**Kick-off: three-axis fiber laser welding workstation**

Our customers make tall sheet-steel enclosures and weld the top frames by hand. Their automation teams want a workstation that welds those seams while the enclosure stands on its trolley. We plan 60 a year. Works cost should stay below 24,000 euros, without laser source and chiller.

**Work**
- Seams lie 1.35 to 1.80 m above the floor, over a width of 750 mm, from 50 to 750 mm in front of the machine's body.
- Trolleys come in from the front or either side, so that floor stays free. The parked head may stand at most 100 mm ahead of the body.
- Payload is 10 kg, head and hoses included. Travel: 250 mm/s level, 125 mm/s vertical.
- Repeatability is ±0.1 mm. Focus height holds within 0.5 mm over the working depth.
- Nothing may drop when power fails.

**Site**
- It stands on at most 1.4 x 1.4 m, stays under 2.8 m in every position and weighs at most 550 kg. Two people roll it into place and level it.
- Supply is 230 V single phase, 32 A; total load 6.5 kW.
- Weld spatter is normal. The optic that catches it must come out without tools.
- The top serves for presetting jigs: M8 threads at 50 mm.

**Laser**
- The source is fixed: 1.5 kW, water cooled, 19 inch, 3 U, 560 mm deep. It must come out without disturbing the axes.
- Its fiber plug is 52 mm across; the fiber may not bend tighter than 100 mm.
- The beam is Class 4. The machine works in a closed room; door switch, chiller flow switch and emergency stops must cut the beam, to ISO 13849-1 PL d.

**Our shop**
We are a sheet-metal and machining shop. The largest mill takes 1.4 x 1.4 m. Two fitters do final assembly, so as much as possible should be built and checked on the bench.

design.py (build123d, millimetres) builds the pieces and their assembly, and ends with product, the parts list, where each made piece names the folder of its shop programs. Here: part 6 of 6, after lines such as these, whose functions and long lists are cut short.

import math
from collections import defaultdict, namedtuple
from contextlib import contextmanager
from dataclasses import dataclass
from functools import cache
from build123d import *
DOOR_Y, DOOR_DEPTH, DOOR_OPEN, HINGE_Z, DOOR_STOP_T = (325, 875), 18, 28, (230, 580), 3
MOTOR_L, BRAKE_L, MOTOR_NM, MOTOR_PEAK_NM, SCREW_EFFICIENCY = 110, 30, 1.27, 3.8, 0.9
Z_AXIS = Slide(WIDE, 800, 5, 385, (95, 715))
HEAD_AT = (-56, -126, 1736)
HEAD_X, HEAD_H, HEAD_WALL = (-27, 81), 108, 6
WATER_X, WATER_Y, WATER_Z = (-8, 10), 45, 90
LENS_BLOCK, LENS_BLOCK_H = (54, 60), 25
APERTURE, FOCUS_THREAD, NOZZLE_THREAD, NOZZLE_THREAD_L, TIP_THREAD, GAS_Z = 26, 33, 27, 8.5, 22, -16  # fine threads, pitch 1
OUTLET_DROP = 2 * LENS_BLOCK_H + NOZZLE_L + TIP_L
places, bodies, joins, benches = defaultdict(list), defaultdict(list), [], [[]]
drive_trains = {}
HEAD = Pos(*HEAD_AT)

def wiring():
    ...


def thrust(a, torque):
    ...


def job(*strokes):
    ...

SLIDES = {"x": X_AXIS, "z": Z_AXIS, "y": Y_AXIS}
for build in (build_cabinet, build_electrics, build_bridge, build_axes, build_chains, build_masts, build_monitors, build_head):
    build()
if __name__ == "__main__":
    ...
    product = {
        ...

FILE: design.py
        "couples": [{"follows": name + " screw", "drive": name, "ratio": -360 / a.lead, "between": drive_trains[name]["spindle"], "unit": True} for name, a in SLIDES.items()],
        "drives": [{"joint": name, "by": drive_trains[name]["motor"], "rated": thrust(a, MOTOR_NM), "peak": thrust(a, MOTOR_PEAK_NM), "speed": round(a.lead * 2000 / 60), "brake": a is Z_AXIS}
                   for name, a in SLIDES.items()],
        "tools": [{"on": "Head mount-1", "at": [HEAD_AT[0], HEAD_AT[1], HEAD_AT[2] - OUTLET_DROP], "payload_kg": 10}],

        # Mains: 230 V 32 A by a 3 x 6 mm2 cord and its gland to the main switch, then through main breaker and filter to the terminal block. From there:
        #   C6, 1 mm2: 24 V supply 1.3 A, two fans 0.2 A. 6 mm2: both contactors in series, and behind them C25, 4 mm2: laser source, 20 A,
        #   and C13, 1.5 mm2: three servo drives of 2.8 A (9 A peak).
        # Earth: the cord's core has a stud of its own on the left sill. From a second stud go the wires to the service panel and to the earth bar, where source (4 mm2),
        #   filter, supply and each drive have a way of their own; the door has a strap to its jamb. Table, posts and modules are bolted on masked faces,
        #   and each motor's cable has an earth core.
        # 24 V 10 A from the supply, 7 A used, through the fuse block: controller with sensors, lamps and pendant, safety relay with contactor coils, PC, relay board,
        #   the contactors' third poles, both monitors, head.
        # X, Z and Y motor: each has its own drive, an orange 4 x 0.75 mm2 power cable and a green encoder cable. X's rise in the right post;
        #   Z's rise in the left post and pass the X chain; Y's go on through the Z and Y chains.
        # Z brake, 24 V 0.3 A: relay K1 of the board, by two more cores of Z's power cable; its supply comes through the third poles of both contactors.
        # Nine axis sensors: controller inputs, one black lead for each module. Start button and handwheel: controller inputs. Gas valve, 0.2 A: relay K2.
        # Laser source: the program's enable by relay K3; power command, modulation, fault and emission signal by a cable from the controller, which lights both emission lamps.
        # Four stop buttons (rear wall, left wall, pendant, start station) and the interlock socket, in series on two channels, and the station's reset button: safety relay.
        #   Its two instant contacts open the source's two interlock channels, each by its own lead and its own pole of the key switch; none of this passes the board.
        #   Its status output gives each drive its quick stop, and ends the controller's program, which then drops K1 and K3 and waits for start.
        #   0.3 s later its delayed contacts drop both contactors: source, drives and brake lose their supply. It resets only if both mirror contacts have closed.
        #   The beam is Class 4 and the axes are unguarded: the machine works in a closed room, whose door switch plugs into that socket.
        #   The start station, with start, reset and stop, comes loose in the box, is mounted outside the room's door and plugs into a socket of its own.
        # Scanner, display, lamp and camera: the head's two leads in the black sleeve, with fiber, water and gas.
        "cables": wiring(),
        "order": benches[0],
        "show": job(({"door": -DOOR_OPEN, "x": -110, "y": 230, "z": -120}, 1.4, False), ({"latch": 90}, 0.2, True), ({"x": 340}, 1.5, True), ({"y": 440}, 0.7, True),
                    ({"x": -110}, 1.5, True), ({"x": 0, "y": -130, "z": 280}, 2.6, True)),
        "spec": {"grams": 490000, "volts": 230, "watts": 6500,
                 "flows": [{"of": "water", "bar": 3, "bore": 2.5, **{end: list((HEAD * Pos(x, WATER_Y, HEAD_H + 12)).position) for end, x in zip(("in", "out"), WATER_X)}},
                           {"of": "argon", "bar": 0.1, "bore": 2.5, "in": list((HEAD * Pos(0, LENS_BLOCK[1] / 2 + 12, GAS_Z - LENS_BLOCK_H)).position),
                            "out": list((HEAD * Pos(0, 0, 2 - OUTLET_DROP)).position)}]},
    }
